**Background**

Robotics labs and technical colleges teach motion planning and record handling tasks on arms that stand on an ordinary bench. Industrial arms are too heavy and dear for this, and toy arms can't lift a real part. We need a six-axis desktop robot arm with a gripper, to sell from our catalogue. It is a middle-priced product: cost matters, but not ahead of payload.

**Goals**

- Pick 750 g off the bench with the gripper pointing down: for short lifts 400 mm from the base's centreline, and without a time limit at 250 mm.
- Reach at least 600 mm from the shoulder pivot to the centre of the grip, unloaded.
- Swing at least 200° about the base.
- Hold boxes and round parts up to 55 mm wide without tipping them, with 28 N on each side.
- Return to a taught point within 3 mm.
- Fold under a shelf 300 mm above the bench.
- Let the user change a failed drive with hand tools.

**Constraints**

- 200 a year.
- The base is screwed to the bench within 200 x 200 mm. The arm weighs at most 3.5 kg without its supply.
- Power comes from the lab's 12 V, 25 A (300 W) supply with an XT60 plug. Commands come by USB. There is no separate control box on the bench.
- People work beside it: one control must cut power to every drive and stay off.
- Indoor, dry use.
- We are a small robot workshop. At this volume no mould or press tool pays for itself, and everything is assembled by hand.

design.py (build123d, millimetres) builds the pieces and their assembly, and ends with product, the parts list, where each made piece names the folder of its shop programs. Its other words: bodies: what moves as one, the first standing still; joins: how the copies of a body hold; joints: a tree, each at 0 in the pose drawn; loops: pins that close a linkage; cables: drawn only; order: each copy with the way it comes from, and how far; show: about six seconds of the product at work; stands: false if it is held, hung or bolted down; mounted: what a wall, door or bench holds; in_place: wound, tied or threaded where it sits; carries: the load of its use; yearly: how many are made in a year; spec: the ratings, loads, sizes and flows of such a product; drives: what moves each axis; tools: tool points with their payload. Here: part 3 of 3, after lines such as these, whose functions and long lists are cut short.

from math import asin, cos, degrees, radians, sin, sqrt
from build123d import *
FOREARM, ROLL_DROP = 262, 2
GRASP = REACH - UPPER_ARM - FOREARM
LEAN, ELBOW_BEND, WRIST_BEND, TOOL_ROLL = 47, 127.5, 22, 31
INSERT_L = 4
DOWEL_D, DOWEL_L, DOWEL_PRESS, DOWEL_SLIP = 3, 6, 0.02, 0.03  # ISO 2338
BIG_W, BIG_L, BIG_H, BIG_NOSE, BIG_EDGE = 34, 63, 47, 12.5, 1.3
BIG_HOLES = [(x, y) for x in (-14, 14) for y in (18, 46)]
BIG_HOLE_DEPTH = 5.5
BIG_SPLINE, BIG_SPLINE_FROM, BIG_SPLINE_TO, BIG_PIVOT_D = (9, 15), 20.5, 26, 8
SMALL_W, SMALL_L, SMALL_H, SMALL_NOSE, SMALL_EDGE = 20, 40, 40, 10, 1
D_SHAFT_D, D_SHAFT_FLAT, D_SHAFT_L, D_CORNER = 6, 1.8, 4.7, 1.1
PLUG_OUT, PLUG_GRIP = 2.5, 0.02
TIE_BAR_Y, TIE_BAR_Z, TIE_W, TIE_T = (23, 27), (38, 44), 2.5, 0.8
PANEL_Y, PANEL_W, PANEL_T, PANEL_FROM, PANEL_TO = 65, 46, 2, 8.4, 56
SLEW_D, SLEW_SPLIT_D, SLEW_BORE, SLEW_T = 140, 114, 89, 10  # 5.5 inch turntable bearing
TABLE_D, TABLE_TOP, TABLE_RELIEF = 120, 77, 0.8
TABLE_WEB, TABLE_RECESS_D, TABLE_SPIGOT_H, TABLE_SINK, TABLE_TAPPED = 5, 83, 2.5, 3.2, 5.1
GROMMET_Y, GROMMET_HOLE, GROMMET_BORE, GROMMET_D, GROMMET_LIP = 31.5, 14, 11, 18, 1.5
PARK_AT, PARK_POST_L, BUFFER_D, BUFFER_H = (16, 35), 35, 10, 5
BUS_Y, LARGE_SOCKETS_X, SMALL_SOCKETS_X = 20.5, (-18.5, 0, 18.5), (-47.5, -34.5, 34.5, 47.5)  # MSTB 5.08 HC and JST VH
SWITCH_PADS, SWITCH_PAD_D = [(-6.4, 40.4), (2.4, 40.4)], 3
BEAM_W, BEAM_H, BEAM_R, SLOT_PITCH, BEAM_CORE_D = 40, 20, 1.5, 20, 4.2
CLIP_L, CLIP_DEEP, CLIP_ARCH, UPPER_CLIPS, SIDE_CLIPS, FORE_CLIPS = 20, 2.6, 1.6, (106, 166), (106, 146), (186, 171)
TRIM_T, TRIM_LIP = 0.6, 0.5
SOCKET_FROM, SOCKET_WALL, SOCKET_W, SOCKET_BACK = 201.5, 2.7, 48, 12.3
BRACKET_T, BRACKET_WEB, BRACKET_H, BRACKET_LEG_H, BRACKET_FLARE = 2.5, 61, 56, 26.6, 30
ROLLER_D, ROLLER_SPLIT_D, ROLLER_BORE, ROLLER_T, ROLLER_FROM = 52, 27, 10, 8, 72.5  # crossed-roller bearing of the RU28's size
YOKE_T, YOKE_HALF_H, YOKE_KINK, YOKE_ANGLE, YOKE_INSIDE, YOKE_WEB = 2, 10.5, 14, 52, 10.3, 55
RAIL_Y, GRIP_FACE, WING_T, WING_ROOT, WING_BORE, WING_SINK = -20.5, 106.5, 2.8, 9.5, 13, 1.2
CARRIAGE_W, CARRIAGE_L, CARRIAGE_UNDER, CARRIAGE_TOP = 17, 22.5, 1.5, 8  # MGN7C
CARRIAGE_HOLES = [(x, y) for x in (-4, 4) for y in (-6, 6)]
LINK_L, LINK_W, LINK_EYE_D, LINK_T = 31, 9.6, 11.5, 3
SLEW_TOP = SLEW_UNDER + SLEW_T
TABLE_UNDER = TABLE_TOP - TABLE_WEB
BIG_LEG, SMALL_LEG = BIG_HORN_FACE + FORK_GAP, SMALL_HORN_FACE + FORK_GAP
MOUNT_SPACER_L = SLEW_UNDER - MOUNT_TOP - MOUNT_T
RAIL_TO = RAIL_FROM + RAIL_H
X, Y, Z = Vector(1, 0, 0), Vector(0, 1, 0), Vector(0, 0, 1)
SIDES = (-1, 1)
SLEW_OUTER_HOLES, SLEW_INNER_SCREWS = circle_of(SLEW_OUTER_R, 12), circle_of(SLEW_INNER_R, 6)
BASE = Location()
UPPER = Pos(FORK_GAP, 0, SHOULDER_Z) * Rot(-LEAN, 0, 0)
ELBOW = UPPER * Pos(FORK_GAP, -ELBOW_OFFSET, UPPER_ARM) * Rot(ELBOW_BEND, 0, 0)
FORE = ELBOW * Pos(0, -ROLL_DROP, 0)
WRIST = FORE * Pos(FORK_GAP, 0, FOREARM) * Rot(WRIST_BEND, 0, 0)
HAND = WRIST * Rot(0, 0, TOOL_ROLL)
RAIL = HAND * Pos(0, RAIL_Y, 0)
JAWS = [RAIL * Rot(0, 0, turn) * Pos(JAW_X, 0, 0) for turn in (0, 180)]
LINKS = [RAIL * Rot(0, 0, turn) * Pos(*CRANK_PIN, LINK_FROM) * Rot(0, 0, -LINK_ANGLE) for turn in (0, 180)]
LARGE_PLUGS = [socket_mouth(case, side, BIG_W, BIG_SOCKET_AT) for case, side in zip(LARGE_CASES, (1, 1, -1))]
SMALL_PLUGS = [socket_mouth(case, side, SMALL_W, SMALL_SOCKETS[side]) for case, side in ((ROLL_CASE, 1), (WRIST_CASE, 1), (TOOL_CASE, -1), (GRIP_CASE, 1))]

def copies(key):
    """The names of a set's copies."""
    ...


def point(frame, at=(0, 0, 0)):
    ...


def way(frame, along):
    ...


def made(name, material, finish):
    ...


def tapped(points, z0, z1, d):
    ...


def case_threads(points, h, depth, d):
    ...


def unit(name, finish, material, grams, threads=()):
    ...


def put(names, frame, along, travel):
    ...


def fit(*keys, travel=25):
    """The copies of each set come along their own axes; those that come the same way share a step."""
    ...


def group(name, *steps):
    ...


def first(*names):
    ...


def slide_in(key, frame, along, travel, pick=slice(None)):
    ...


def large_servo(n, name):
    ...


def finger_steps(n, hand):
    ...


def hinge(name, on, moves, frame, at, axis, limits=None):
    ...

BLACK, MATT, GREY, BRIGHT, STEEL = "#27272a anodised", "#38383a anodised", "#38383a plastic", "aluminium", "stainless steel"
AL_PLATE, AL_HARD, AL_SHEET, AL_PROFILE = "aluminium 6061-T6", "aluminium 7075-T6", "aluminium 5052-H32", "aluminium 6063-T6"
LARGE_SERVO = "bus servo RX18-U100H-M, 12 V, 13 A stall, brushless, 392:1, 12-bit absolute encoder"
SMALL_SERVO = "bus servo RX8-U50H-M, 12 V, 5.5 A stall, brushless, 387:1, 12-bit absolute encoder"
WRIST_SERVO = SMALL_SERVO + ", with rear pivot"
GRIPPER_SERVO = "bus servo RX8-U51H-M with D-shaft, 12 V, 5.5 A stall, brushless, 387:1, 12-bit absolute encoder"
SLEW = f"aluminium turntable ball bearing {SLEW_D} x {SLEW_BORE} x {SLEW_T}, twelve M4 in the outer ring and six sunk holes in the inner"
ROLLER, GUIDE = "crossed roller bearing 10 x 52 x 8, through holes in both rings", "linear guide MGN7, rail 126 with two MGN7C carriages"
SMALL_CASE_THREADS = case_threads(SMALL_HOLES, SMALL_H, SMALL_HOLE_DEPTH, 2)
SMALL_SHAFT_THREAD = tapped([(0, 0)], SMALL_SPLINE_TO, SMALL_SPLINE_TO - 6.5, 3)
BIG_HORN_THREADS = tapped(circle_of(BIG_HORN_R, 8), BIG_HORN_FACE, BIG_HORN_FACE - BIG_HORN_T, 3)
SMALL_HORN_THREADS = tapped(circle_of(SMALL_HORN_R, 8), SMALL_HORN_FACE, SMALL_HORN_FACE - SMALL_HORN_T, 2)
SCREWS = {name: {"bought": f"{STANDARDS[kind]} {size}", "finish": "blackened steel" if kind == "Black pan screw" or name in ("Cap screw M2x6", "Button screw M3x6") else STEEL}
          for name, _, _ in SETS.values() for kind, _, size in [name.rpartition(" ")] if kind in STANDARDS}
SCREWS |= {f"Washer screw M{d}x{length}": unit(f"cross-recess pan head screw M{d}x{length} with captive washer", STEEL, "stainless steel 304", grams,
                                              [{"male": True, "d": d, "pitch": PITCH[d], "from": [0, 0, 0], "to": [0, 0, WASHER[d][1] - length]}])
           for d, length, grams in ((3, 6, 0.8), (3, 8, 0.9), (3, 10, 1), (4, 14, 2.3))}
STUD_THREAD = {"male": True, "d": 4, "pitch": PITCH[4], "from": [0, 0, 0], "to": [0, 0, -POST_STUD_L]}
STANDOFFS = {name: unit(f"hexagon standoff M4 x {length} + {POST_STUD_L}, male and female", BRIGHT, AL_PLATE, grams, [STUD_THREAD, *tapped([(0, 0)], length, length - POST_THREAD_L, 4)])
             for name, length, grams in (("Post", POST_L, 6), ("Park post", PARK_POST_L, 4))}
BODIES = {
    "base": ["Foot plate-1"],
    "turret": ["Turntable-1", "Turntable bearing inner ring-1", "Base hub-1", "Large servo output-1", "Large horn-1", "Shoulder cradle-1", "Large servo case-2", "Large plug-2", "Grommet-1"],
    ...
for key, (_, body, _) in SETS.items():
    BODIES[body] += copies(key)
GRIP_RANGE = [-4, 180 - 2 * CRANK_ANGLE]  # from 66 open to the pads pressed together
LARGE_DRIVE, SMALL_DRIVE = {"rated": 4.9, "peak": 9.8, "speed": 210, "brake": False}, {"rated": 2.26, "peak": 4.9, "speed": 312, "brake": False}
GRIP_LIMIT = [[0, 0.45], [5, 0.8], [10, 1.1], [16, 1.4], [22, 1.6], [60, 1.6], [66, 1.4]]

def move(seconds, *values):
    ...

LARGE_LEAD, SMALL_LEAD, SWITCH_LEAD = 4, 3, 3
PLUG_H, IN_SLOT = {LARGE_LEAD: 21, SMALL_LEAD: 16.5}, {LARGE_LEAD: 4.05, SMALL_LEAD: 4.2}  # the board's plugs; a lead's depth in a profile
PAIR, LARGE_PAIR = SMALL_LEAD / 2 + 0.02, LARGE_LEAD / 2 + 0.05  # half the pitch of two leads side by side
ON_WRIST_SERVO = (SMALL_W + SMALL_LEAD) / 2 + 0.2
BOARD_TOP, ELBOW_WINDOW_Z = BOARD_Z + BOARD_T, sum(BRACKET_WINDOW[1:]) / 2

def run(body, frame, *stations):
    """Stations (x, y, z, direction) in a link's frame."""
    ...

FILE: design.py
def lead(d, *runs, finish="black rubber"):
    return {"d": d, "finish": finish, "through": [station for stations in runs for station in stations]}


def plugged(body, plug):
    return run(body, plug, (PLUG_OUT, 0, 0, -X))


def to_switch(side, x, y):
    """Soldered into the board; it ends in a flag terminal on the switch's tab."""
    r = 3 * SWITCH_LEAD + 0.5
    return run("base", BASE, (x, y, BOARD_TOP, Z), (x + side * r, y, BOARD_TOP + r, X * side), (x + side * 2 * r, y + 2, BOARD_TOP + 2 * r, Z),
               *[(across, PANEL_Y - 21, BOARD_TOP + 3 * r, X * -side) for across in (x + side * r, side * 5.4)])


def tied(d, x):
    """From its plug on the board up to the drum's bar."""
    return run("base", BASE, (x, BUS_Y, BOARD_TOP + PLUG_H[d], Z), (x, TIE_BAR_Y[0] - d / 2 - 0.1, sum(TIE_BAR_Z) / 2, Z))


def through_grommet(x, y):
    return run("turret", BASE, (x, GROMMET_Y + y, TABLE_UNDER - GROMMET_LIP, Z), (x, GROMMET_Y + y, TABLE_TOP + GROMMET_LIP, Z))


def large_out_of_drum(x, y, *loop):
    """A loop at the rear of the drum takes up the base's turn."""
    return tied(LARGE_LEAD, x) + run("base", BASE, *loop) + through_grommet(0, y)


def small_out_of_drum(side, outer):
    """A loop beside the base hub takes up the base's turn."""
    x = side * SMALL_SOCKETS_X[2 + outer]
    return (tied(SMALL_LEAD, x)
            + run("base", BASE, (side * (41 + 9 * outer), 8, 57, -Y), (side * (30 + 3 * outer), -5 - 6 * outer, 57, X * -side),
                  (side * (18 - 3 * outer), 8, 59, Y), (side * (12 - 2 * outer), 25 - 4 * outer, 59, (-0.7 * side, 1, 0)))
            + through_grommet(side * (LARGE_LEAD + SMALL_LEAD) / 2, PAIR * (1 - 2 * outer)))


def up_the_arm(side, outer):
    """A loop behind the shoulder, then under the clips of a rear slot and over the back of the elbow socket."""
    x, deep, back = side * (SLOT_PITCH / 2 + PAIR * (2 * outer - 1)), BEAM_H / 2 - IN_SLOT[SMALL_LEAD], SOCKET_BACK + 4
    loop = 31 + side * (2 + 4 * outer)
    return (run("turret", BASE, (2 + side * (4 + 3 * outer), 46, 93 + 4 * outer, (0.2, 1, 0.3)), (loop - 2, 110, 96, (0.3, 1, 0.7)))
            + run("upper arm", UPPER, (loop, 88, 84, (0, -0.5, 1)), (x + 13, 44, 80, (-0.4, -1, -0.9)), (x + 1, 13, 84, (-0.4, -1, 0.8)),
                  (x, deep, UPPER_CLIPS[0] - CLIP_L / 2, Z), (x, deep, UPPER_CLIPS[1] + CLIP_L / 2, Z), (x, back, 202, Z), (x, back, 254, Z)))


def over_elbow(k):
    """k counts the four small leads from left to right."""
    return run("upper arm", UPPER, (4 * k - 4, -8, 282, (0.2, -1, 0))) + run("elbow", ELBOW, (13 + 3.5 * k, 38, 3, (0, 0.1, 1)))


def round_roll_bearing(k):
    """Out by the bracket's window, and a loop that takes up the forearm's roll."""
    y = (k - 1) * (SMALL_LEAD + 0.1)
    return (run("elbow", ELBOW, (14 + 0.6 * y, 14, 44 + y, (0, -1, 0.3)), (BIG_LEG - TRIM_T, y, ELBOW_WINDOW_Z, X), (BIG_LEG + BRACKET_T + TRIM_T, y, ELBOW_WINDOW_Z, X),
                (50, 6 + y, 62, (0.6, 0.3, 1)))
            + run("forearm", FORE, (53 - 2 * y, 29 + 2 * y, 104, (-0.4, 0, 1))))


def to_the_wrist(k):
    """Under the clip of the forearm's side slot, and a loop that takes up the wrist's pitch."""
    x, y = BEAM_W / 2 - IN_SLOT[SMALL_LEAD], PAIR * (2 * k - 1)
    return (run("forearm", FORE, (34, 2 + y, 131, (-1, -0.3, 1)), (x, y, FORE_CLIPS[1] - CLIP_L / 2, Z), (x, y, FORE_CLIPS[1] + CLIP_L / 2, Z), (28, y, 204, (0.3, 0, 1)),
                (44, -7 + y, 244, (0.5, 0, 1))) + run("wrist", WRIST, (46, -15 + y, 11, (-0.6, -0.3, 1))))


CABLES = [
    *[lead(SWITCH_LEAD, to_switch(side, *spot), finish="red rubber") for side, spot in zip(SIDES, SWITCH_PADS)],
    # base
    lead(LARGE_LEAD, run("base", BASE, (LARGE_SOCKETS_X[0], BUS_Y, BOARD_TOP + PLUG_H[LARGE_LEAD], Z), (-28, 11, 47, (-1, -0.9, 0)), (-45, -7, 33, (-0.1, -0.9, -1)),
                         (-32, -17, 23, X)), plugged("base", LARGE_PLUGS[0])),
    # shoulder
    lead(LARGE_LEAD, large_out_of_drum(LARGE_SOCKETS_X[1], -LARGE_PAIR, (-13, 26, 55, (-1, 0.7, 0)), (-27, 46, 54, Y), (-14, 59, 54, X), (0, 45, 54, -Y)),
         run("turret", BASE, (4, 32, 100, (0.3, 0.1, 1))), plugged("turret", LARGE_PLUGS[1])),
    # elbow: up the upper arm's side slot to the servo's lower socket, which nothing sweeps over
    lead(LARGE_LEAD, large_out_of_drum(LARGE_SOCKETS_X[2], LARGE_PAIR, (26, 32, 56, (0.4, 1, 0.1)), (28, 47, 57, (-0.1, 1, 0)), (14, 60, 58, -X), (0, 46, 58, -Y)),
         run("turret", BASE, (2, 48, 92, (0.2, 1, 0)), (38, 100, 86, (0.6, 1, 0.4))),
         run("upper arm", UPPER, (44, 84, 80, (0, -1.6, 1)), (40, 40, 74, (-0.2, -1, -0.5)), (27, 6, 74, (-0.5, -1, 0.8)),
             *[(BEAM_W / 2 - IN_SLOT[LARGE_LEAD], 0, z, Z) for z in (SIDE_CLIPS[0] - CLIP_L / 2, SIDE_CLIPS[1] + CLIP_L / 2)],
             (26, -1, 179, (0.3, -0.2, 1)), (29, -11, 198, (-0.4, -1.1, 1)), (17, -21, 210, (-1, -0.3, 0.9))), plugged("upper arm", LARGE_PLUGS[2])),
    # forearm roll
    lead(SMALL_LEAD, small_out_of_drum(1, 1), up_the_arm(1, 1), over_elbow(3), run("elbow", ELBOW, (24, 18, 25, (0, -1, 0.3)), (23, 9, 27, (-0.3, -1, 0))), plugged("elbow", SMALL_PLUGS[0])),
    # wrist pitch: along the forearm's top slot, and into its plug from the side
    lead(SMALL_LEAD, small_out_of_drum(1, 0), up_the_arm(1, 0), over_elbow(2), round_roll_bearing(2),
         run("forearm", FORE, (20, 22, 136, (-1, -0.7, 1)), *[(SLOT_PITCH / 2, BEAM_H / 2 - IN_SLOT[SMALL_LEAD], FORE_CLIPS[0] + end * CLIP_L / 2, Z) for end in SIDES],
             (11, ON_WRIST_SERVO, 225, Z), (14, ON_WRIST_SERVO, FOREARM - 6, Z))),
    # tool roll
    lead(SMALL_LEAD, small_out_of_drum(-1, 0), up_the_arm(-1, 0), over_elbow(1), round_roll_bearing(1), to_the_wrist(1),
         run("wrist", WRIST, (26, -22, 21, -X)), plugged("wrist", SMALL_PLUGS[2])),
    # gripper: a further loop takes up the tool's roll
    lead(SMALL_LEAD, small_out_of_drum(-1, 1), up_the_arm(-1, 1), over_elbow(0), round_roll_bearing(0), to_the_wrist(0),
         run("wrist", WRIST, (29, -36, 22, (-0.3, -1, 0.5)), (44, -52, 38, (1, 0.2, 1))),
         run("hand", HAND, (48, -36, 62, (-0.2, 1.3, 1)), (28, -18.5, 72.5, -X)), plugged("hand", SMALL_PLUGS[3])),
]

product = {
    "name": "Desktop robot arm",
    "yearly": 200,
    "pieces": {
        **made("Foot plate", AL_PLATE, MATT),
        **made("Drum", "ASA", GREY),
        **made("Servo mount", AL_SHEET, BRIGHT),
        **made("Hub board", "FR4", "green plastic"),
        **made("Base hub", AL_PLATE, BRIGHT),
        **made("Turntable", AL_PLATE, MATT),
        **made("Shoulder cradle", AL_PLATE, BLACK),
        **made("Shoulder fork", AL_PLATE, BLACK),
        **made("Rest pad", "PA12", GREY),
        **made("Upper arm profile", AL_PROFILE, BRIGHT),
        **made("Elbow socket", "PA12", GREY),
        **made("Elbow bracket", AL_SHEET, BLACK),
        **made("Roll ring", "PA12", GREY),
        **made("Roll hub", AL_PLATE, BRIGHT),
        **made("Roll shim", "stainless steel 304", STEEL),
        **made("Forearm root", AL_PLATE, BLACK),
        **made("Forearm profile", AL_PROFILE, BRIGHT),
        **made("Wrist side plate", AL_SHEET, BLACK),
        **made("Wrist bracket", AL_SHEET, BLACK),
        **made("Tool hub", AL_PLATE, BRIGHT),
        **made("Gripper frame", "PA12", GREY),
        **made("Rail cap", "PA12", GREY),
        **made("Crank", AL_PLATE, BLACK),
        **made("Link", AL_PLATE, MATT),
        **made("Pivot spacer", "stainless steel 303", STEEL),
        **made("Pivot washer", "stainless steel 303", STEEL),
        **made("Finger", "PA12", GREY),
        **made("Pad", "rubber NBR", "#7cb84a rubber"),
        "Large servo case": unit(LARGE_SERVO, BLACK, AL_PLATE, 217, case_threads(BIG_HOLES, BIG_H, BIG_HOLE_DEPTH, 3)),
        "Large servo output": unit(LARGE_SERVO, STEEL, "stainless steel 420", 13, tapped([(0, 0)], BIG_SPLINE_TO, BIG_SPLINE_TO - 6, 3)),
        "Small servo case": unit(SMALL_SERVO, BLACK, AL_PLATE, 78.5, SMALL_CASE_THREADS),
        "Small servo output": unit(SMALL_SERVO, STEEL, "stainless steel 420", 4.5, SMALL_SHAFT_THREAD),
        "Wrist servo case": unit(WRIST_SERVO, BLACK, AL_PLATE, 78.5, SMALL_CASE_THREADS),
        "Wrist servo output": unit(WRIST_SERVO, STEEL, "stainless steel 420", 4.5, SMALL_SHAFT_THREAD),
        "Gripper servo case": unit(GRIPPER_SERVO, BLACK, AL_PLATE, 78.5, SMALL_CASE_THREADS),
        "Gripper servo output": unit(GRIPPER_SERVO, STEEL, "stainless steel 420", 4.5, tapped([(0, 0)], SMALL_H / 2 + D_SHAFT_L, SMALL_H / 2 + D_SHAFT_L - 6.5, 3)),
        "Large horn": unit("servo horn 26, spline 9 mm 15 teeth", BRIGHT, AL_HARD, 6, BIG_HORN_THREADS),
        "Large idler horn": unit("idler horn 26, bushed 8 mm", BLACK, AL_HARD, 6, BIG_HORN_THREADS),
        "Small horn": unit("servo horn 20, spline 6 mm 25 teeth", BRIGHT, AL_HARD, 2.5, SMALL_HORN_THREADS),
        "Small idler horn": unit("idler horn 20, bushed 6 mm", BRIGHT, AL_HARD, 2.5, SMALL_HORN_THREADS),
        "Large plug": unit("keyed 3-pin plug of a servo lead, 3.96 pitch, 13 A peak", "white plastic", "PA6", 1),
        "Small plug": unit("keyed 3-pin plug of a servo lead, 2.5 pitch, 5.5 A peak", "black plastic", "PA6", 0.4),
        "Turntable bearing outer ring": unit(SLEW, BRIGHT, AL_PLATE, 138, tapped(SLEW_OUTER_HOLES, 0, SLEW_T - 1.2, 4)),
        "Turntable bearing inner ring": unit(SLEW, BRIGHT, AL_PLATE, 105),
        "Roll bearing outer ring": unit(ROLLER, STEEL, "bearing steel 100Cr6", 88),
        "Roll bearing inner ring": unit(ROLLER, STEEL, "bearing steel 100Cr6", 28),
        "Pivot bearing outer ring": {"bought": "BEARING 683"},
        "Pivot bearing inner ring": {"bought": "BEARING 683"},
        "Rail": unit(GUIDE, STEEL, "stainless steel 420", 28),
        "Carriage": unit(GUIDE, "#2a2a2c plastic", "stainless steel 420", 10, tapped(CARRIAGE_HOLES, CARRIAGE_TOP, CARRIAGE_TOP - 2.6, 2)),
        "Stop switch": unit("latching rocker switch KCD4, 12 V 30 A", "red plastic", "PA6", 13),
        "Slot nut": unit("spring-ball T-nut M3 for slot 6", "zinc steel", "mild steel S235", 2.2, tapped([(0, 0)], -0.8, -5.2, 3)),
        "Lead clip": unit(f"rubber cover strip for slot 6, {CLIP_L} long", "black rubber", "rubber EPDM", 0.5),
        "Elbow edge trim": unit(f"rubber edge trim for {BRACKET_T} sheet", "black rubber", "rubber EPDM", 0.1),
        "Grommet": unit(f"slit rubber grommet, bore {GROMMET_BORE}, for a {GROMMET_HOLE} hole in {TABLE_WEB} plate", "black rubber", "rubber EPDM", 0.9),
        "Cable tie": unit(f"cable tie {TIE_W} x 100", "black plastic", "PA6", 0.1),
        "Park buffer": unit(f"rubber buffer {BUFFER_D} x {BUFFER_H} with M4 stud", "black rubber", "rubber NR", 1.5, [STUD_THREAD]),
        "Mount spacer": unit(f"spacer 4.3 x 9 x {MOUNT_SPACER_L:g}", BRIGHT, AL_PLATE, 0.7),
        "Dowel": {"bought": f"ISO2338 {DOWEL_D}x{DOWEL_L}"},
        "Board spacer": unit("spacer 3.2 x 6 x 5", "white plastic", "PA6", 0.1),
        "Insert M3": {"bought": f"INSERT M3x{INSERT_L}"},
        **STANDOFFS,
        "Nut M2": {"bought": "ISO4032 M2"},
        **SCREWS,
    },
    "bodies": BODIES,
    "joins": [
        ["Stop switch-1", "Drum-1", "snap"],
        ["Elbow edge trim-1", "Elbow bracket-1", "snap"],
        ["Grommet-1", "Turntable-1", "snap"],
        *[[name, "Drum-1", "tie"] for name in copies("ties")],
        *[[name, "Turntable-1", "press"] for name in copies("cradle dowels")],
        *[[name, host, "snap"] for key, host in (("upper clips", "Upper arm profile-1"), ("fore clips", "Forearm profile-1")) for name in copies(key)],
        *[[f"Pad-{n}", f"Finger-{n}", "glue"] for n in (1, 2)],
        *[[f"Pivot bearing outer ring-{k}", f"Link-{(k + 1) // 2}", "press"] for k in (1, 2, 3, 4)],
        *[[f"Large plug-{n}", f"Large servo case-{n}", "press"] for n in (1, 2, 3)],
        *[[f"Small plug-{n + 1}", case, "press"] for n, case in enumerate(("Small servo case-1", "Wrist servo case-1", "Small servo case-2", "Gripper servo case-1"))],
        *[[name, host, "press"] for key, host in (("drum inserts", "Drum-1"), ("ring back inserts", "Roll ring-1"),
                                                  ("ring front inserts", "Roll ring-1"), ("right finger insert", "Finger-1"), ("left finger insert", "Finger-2")) for name in copies(key)],
    ],
    "joints": [
        hinge("base", "base", "turret", BASE, (0, 0, SLEW_TOP - SLEW_T / 2), Z, [-130, 130]),
        hinge("shoulder", "turret", "upper arm", UPPER, (0, 0, 0), X, [LEAN - 90, LEAN + 90]),
        hinge("elbow", "upper arm", "elbow", ELBOW, (0, 0, 0), X, [-ELBOW_BEND, 180 - ELBOW_BEND]),
        hinge("forearm roll", "elbow", "forearm", FORE, (0, 0, ROLLER_FROM + ROLLER_T / 2), Z, [-130, 130]),
        hinge("wrist pitch", "forearm", "wrist", WRIST, (0, 0, 0), X, [-90 - WRIST_BEND, 90 - WRIST_BEND]),
        hinge("tool roll", "wrist", "hand", WRIST, (0, 0, YOKE_WEB), Z, [-130 - TOOL_ROLL, 130 - TOOL_ROLL]),
        hinge("gripper", "hand", "crank", RAIL, (0, 0, GRIP_FACE), Z, GRIP_RANGE),
        *[hinge(f"{hand} link", "crank", f"{hand} link", link, (0, 0, LINK_T / 2), Z) for hand, link in zip(("right", "left"), LINKS)],
        *[{"name": f"{hand} jaw", "type": "slide", "on": "hand", "moves": f"{hand} jaw", "at": point(jaw, (0, 0, RAIL_TO)), "axis": way(jaw, X)} for hand, jaw in zip(("right", "left"), JAWS)],
    ],
    "loops": [{"between": [f"{hand} link", f"{hand} jaw"], "at": point(link, (LINK_L, 0, LINK_T / 2)), "axis": way(link, Z)} for hand, link in zip(("right", "left"), LINKS)],
    "drives": [
        *[{"joint": joint, "by": [f"Large servo case-{n + 1}", f"Large servo output-{n + 1}"], **LARGE_DRIVE} for n, joint in enumerate(("base", "shoulder", "elbow"))],
        {"joint": "forearm roll", "by": ["Small servo case-1", "Small servo output-1"], **SMALL_DRIVE},
        {"joint": "wrist pitch", "by": ["Wrist servo case-1", "Wrist servo output-1"], **SMALL_DRIVE},
        {"joint": "tool roll", "by": ["Small servo case-2", "Small servo output-2"], **SMALL_DRIVE},
        {"joint": "gripper", "by": ["Gripper servo case-1", "Gripper servo output-1"], **SMALL_DRIVE, "limit": GRIP_LIMIT},
    ],
    # With the payload at the table, the shoulder stays within its continuous 4.9 N m out to 300 from the base's axis.
    # The controller is told the load, and with 0.75 kg it keeps the reach to 400 from that axis.
    "tools": [{"on": "Gripper frame-1", "at": point(RAIL, (0, 0, GRASP)), "payload_kg": 0.75}],
    # One rail: 12 V, 25 A from an outside supply that limits its own current, through the XT60 inlet and the 30 A stop switch to the hub board.
    # The board makes 3.3 V, 20 mA from it for the USB bridge and the bus driver. Each servo holds its own driver and absolute encoder; none has a brake.
    # Each servo has its own socket, resettable fuse and lead (ground, 12 V, data), so that no plug or wire carries two:
    #   base, shoulder, elbow: 13 A at stall; 16 A socket, AWG 18, fuse that holds 9 A and trips at 15 A
    #   forearm roll, wrist pitch, tool roll, gripper: 5.5 A at stall; JST VH socket, AWG 22, fuse that holds 4 A and trips at 7 A
    # The controller gives each servo a power limit with every move, and keeps their sum to 24 A; a lift at long reach takes 22 A at most.
    # The stop switch cuts all seven, as does the stop button in the supply's lead, and the arm then sinks; folded, it settles on the park buffer.
    "cables": CABLES,
    # Screws that clamp metal on metal take threadlocker; those in or through plastic take none. Six screws free the foot with drum and board, and the base drive stays whole.
    "order": [
        first("Foot plate-1"),
        *fit("board spacers"),
        put("Hub board-1", BASE, Z, 60),
        *fit("board screws"),
        group("drum", first("Drum-1"), *fit("drum inserts", travel=10), put("Stop switch-1", BASE, Y, 40)),
        put("@drum", BASE, Z, 40),
        *fit("drum screws"),
        {"put": copies("ties"), "in_place": "tied"},
        group("base servo", first("Large servo case-1", "Large servo output-1"), put("Servo mount-1", BASE, Z, 15), *fit("base servo screws"), put("Large horn-1", BASE, Z, 12),
              *fit("base centre screw"), put("Base hub-1", BASE, Z, 12), put("Large plug-1", LARGE_PLUGS[0], X, 15)),
        # built on the bench: the hub centres the servo in the turntable, and only then are the torque plate's two screws tightened, from below
        group("base drive", first("Turntable-1"), *fit("cradle dowels", travel=10), put(["Turntable bearing outer ring-1", "Turntable bearing inner ring-1"], BASE, -Z, 20),
              *fit("inner ring screws", "mount spacers"), put("@base servo", BASE, -Z, 30), *fit("base hub screws", "mount screws"), *fit("posts", travel=65),
              put("Shoulder cradle-1", BASE, Z, 20), *fit("cradle screws", travel=65), put("Grommet-1", BASE, Z, 50), *fit("park post", "park buffer", travel=15)),
        put("@base drive", BASE, Z, 80),
        *fit("post screws", travel=30),
        group("shoulder servo", *large_servo(2, "shoulder")),
        put("@shoulder servo", BASE, Z, 50),
        *fit("shoulder servo screws"),
        put("Large plug-2", LARGE_PLUGS[1], X, 20),
        group("elbow servo", *large_servo(3, "elbow")),
        group("upper arm", first("Upper arm profile-1"),
              slide_in("fork side nuts", UPPER, -Z, 35, slice(1, 4, 2)), slide_in("fork side nuts", UPPER, -Z, 35, slice(0, 4, 2)), slide_in("fork front nuts", UPPER, -Z, 35),
              put("Shoulder fork-1", UPPER, -Z, 35), *fit("fork side screws"), put("Rest pad-1", UPPER, -Y, 15), *fit("fork front screws"),
              slide_in("socket nuts", UPPER, Z, 35, slice(0, 4, 2)), slide_in("socket nuts", UPPER, Z, 35, slice(1, 4, 2)),
              put("Elbow socket-1", UPPER, Z, 35), *fit("socket screws"), put("@elbow servo", UPPER, -Y, 50), *fit("elbow servo screws"), put("Large plug-3", LARGE_PLUGS[2], X, 15)),
        put("@upper arm", UPPER, Z, 40),
        *fit("shoulder horn screws"),
        group("roll ring", first("Roll ring-1"), *fit("ring back inserts", "ring front inserts")),
        group("roll servo", first("Small servo case-1", "Small servo output-1"), put("Small plug-1", SMALL_PLUGS[0], X, 10)),
        # the ring's four screws are tightened last, from behind, when the hub's pilot has centred the bearing on the servo
        group("roll unit", first("Elbow bracket-1"), put("Elbow edge trim-1", ELBOW, X, 10), put("@roll servo", FORE, -Z, 80), *fit("roll servo screws"),
              put("Small horn-3", FORE, Z, 10), *fit("roll centre screw"), put("Roll hub-1", FORE, Z, 10), *fit("roll hub screws"), put("Roll shim-1", FORE, Z, 10),
              put("@roll ring", FORE, Z, 25), put(["Roll bearing outer ring-1", "Roll bearing inner ring-1"], FORE, Z, 25), *fit("roll bearing screws"),
              put("Forearm root-1", FORE, Z, 10), *fit("root floor screws", travel=55), *fit("ring screws", travel=75)),
        put("@roll unit", FORE, Z, 50),
        *fit("elbow horn screws"),
        group("wrist servo", first("Wrist servo case-1", "Wrist servo output-1"), put("Small horn-1", FORE, -X, 10), *fit("wrist centre screw"), put("Small idler horn-1", FORE, X, 10),
              put("Small plug-2", SMALL_PLUGS[1], X, 10)),
        group("forearm", first("Forearm profile-1"),
              slide_in("root nuts", FORE, -Z, 35, slice(1, 4, 2)), slide_in("root nuts", FORE, -Z, 35, slice(0, 4, 2)),
              slide_in("plate nuts", FORE, Z, 35, slice(0, 4, 2)), slide_in("plate nuts", FORE, Z, 35, slice(1, 4, 2)),
              put("Wrist side plate-1", FORE, -X, 10), put("Wrist side plate-2", FORE, X, 10), *fit("plate screws"), put("@wrist servo", FORE, Z, 35), *fit("wrist servo screws")),
        put("@forearm", FORE, Z, 40),
        *fit("root screws"),
        group("wrist", first("Wrist bracket-1"), put(["Small servo case-2", "Small servo output-2"], WRIST, -Z, 70), *fit("tool servo screws"), put("Small horn-2", WRIST, Z, 10),
              *fit("tool centre screw"), put("Tool hub-1", WRIST, Z, 10), *fit("tool hub screws")),
        put("@wrist", WRIST, Z, 30),
        *fit("wrist horn screws"),
        *finger_steps(1, "right"),
        *finger_steps(2, "left"),
        group("slide", first("Rail-1", "Carriage-1", "Carriage-2"), put("@right finger", JAWS[0], X, 65), put("@left finger", JAWS[1], X, 65),
              *fit("right finger screws", "left finger screws", travel=55)),
        group("gripper", first("Gripper frame-1"), put(["Gripper servo case-1", "Gripper servo output-1"], HAND, -Y, 50), *fit("gripper servo screws"), put("Small plug-4", SMALL_PLUGS[3], X, 15),
              put("Crank-1", HAND, Z, 25), *fit("crank centre screw", "crank spacers"), slide_in("cap nuts", HAND, -Y, 12, slice(0, 4, 2)), slide_in("cap nuts", HAND, Y, 12, slice(1, 4, 2)),
              put("@slide", HAND, Z, 25), put(["Rail cap-1", "Rail cap-2"], HAND, Z, 10), *fit("cap screws", "crank washers", "crank pivot screws")),
        put("@gripper", HAND, Z, 15),
        *fit("collar screws"),
        put("Small plug-3", SMALL_PLUGS[2], X, 20),
        *fit("upper clips", "fore clips", travel=10),
    ],
    "show": [
        move(1.5, -35, 60, -10, 0, 28, -TOOL_ROLL, 0),
        move(0.6, -35, 60, -10, 0, 28, -TOOL_ROLL, 70),
        move(1.3, 15, 35, -45, 70, -20, 20, 70),
        move(1.3, 65, 60, -10, 0, 28, 59, 70),
        move(0.5, 65, 60, -10, 0, 28, 59, 0),
        move(1.3, 0, 0, 0, 0, 0, 0, 0),
    ],
    "stands": False,
    "mounted": ["Foot plate-1"],
    "carries": [{"on": ["Pad-1", "Pad-2"], "newtons": 7.4}],
    "spec": {
        "grams": 2600,
        "volts": 12,
        "watts": 300,
        # At its limit of 1.6 N m the gripper gives 32 N a jaw before friction where the crank's lever is longest. The newtons are the 28 N a side that are asked for, on both jaws.
        "work": [{"drive": "gripper", "by": "motor", "out": "right jaw", "travel": 33, "newtons": 56, "rated": 1600}],
    },
}
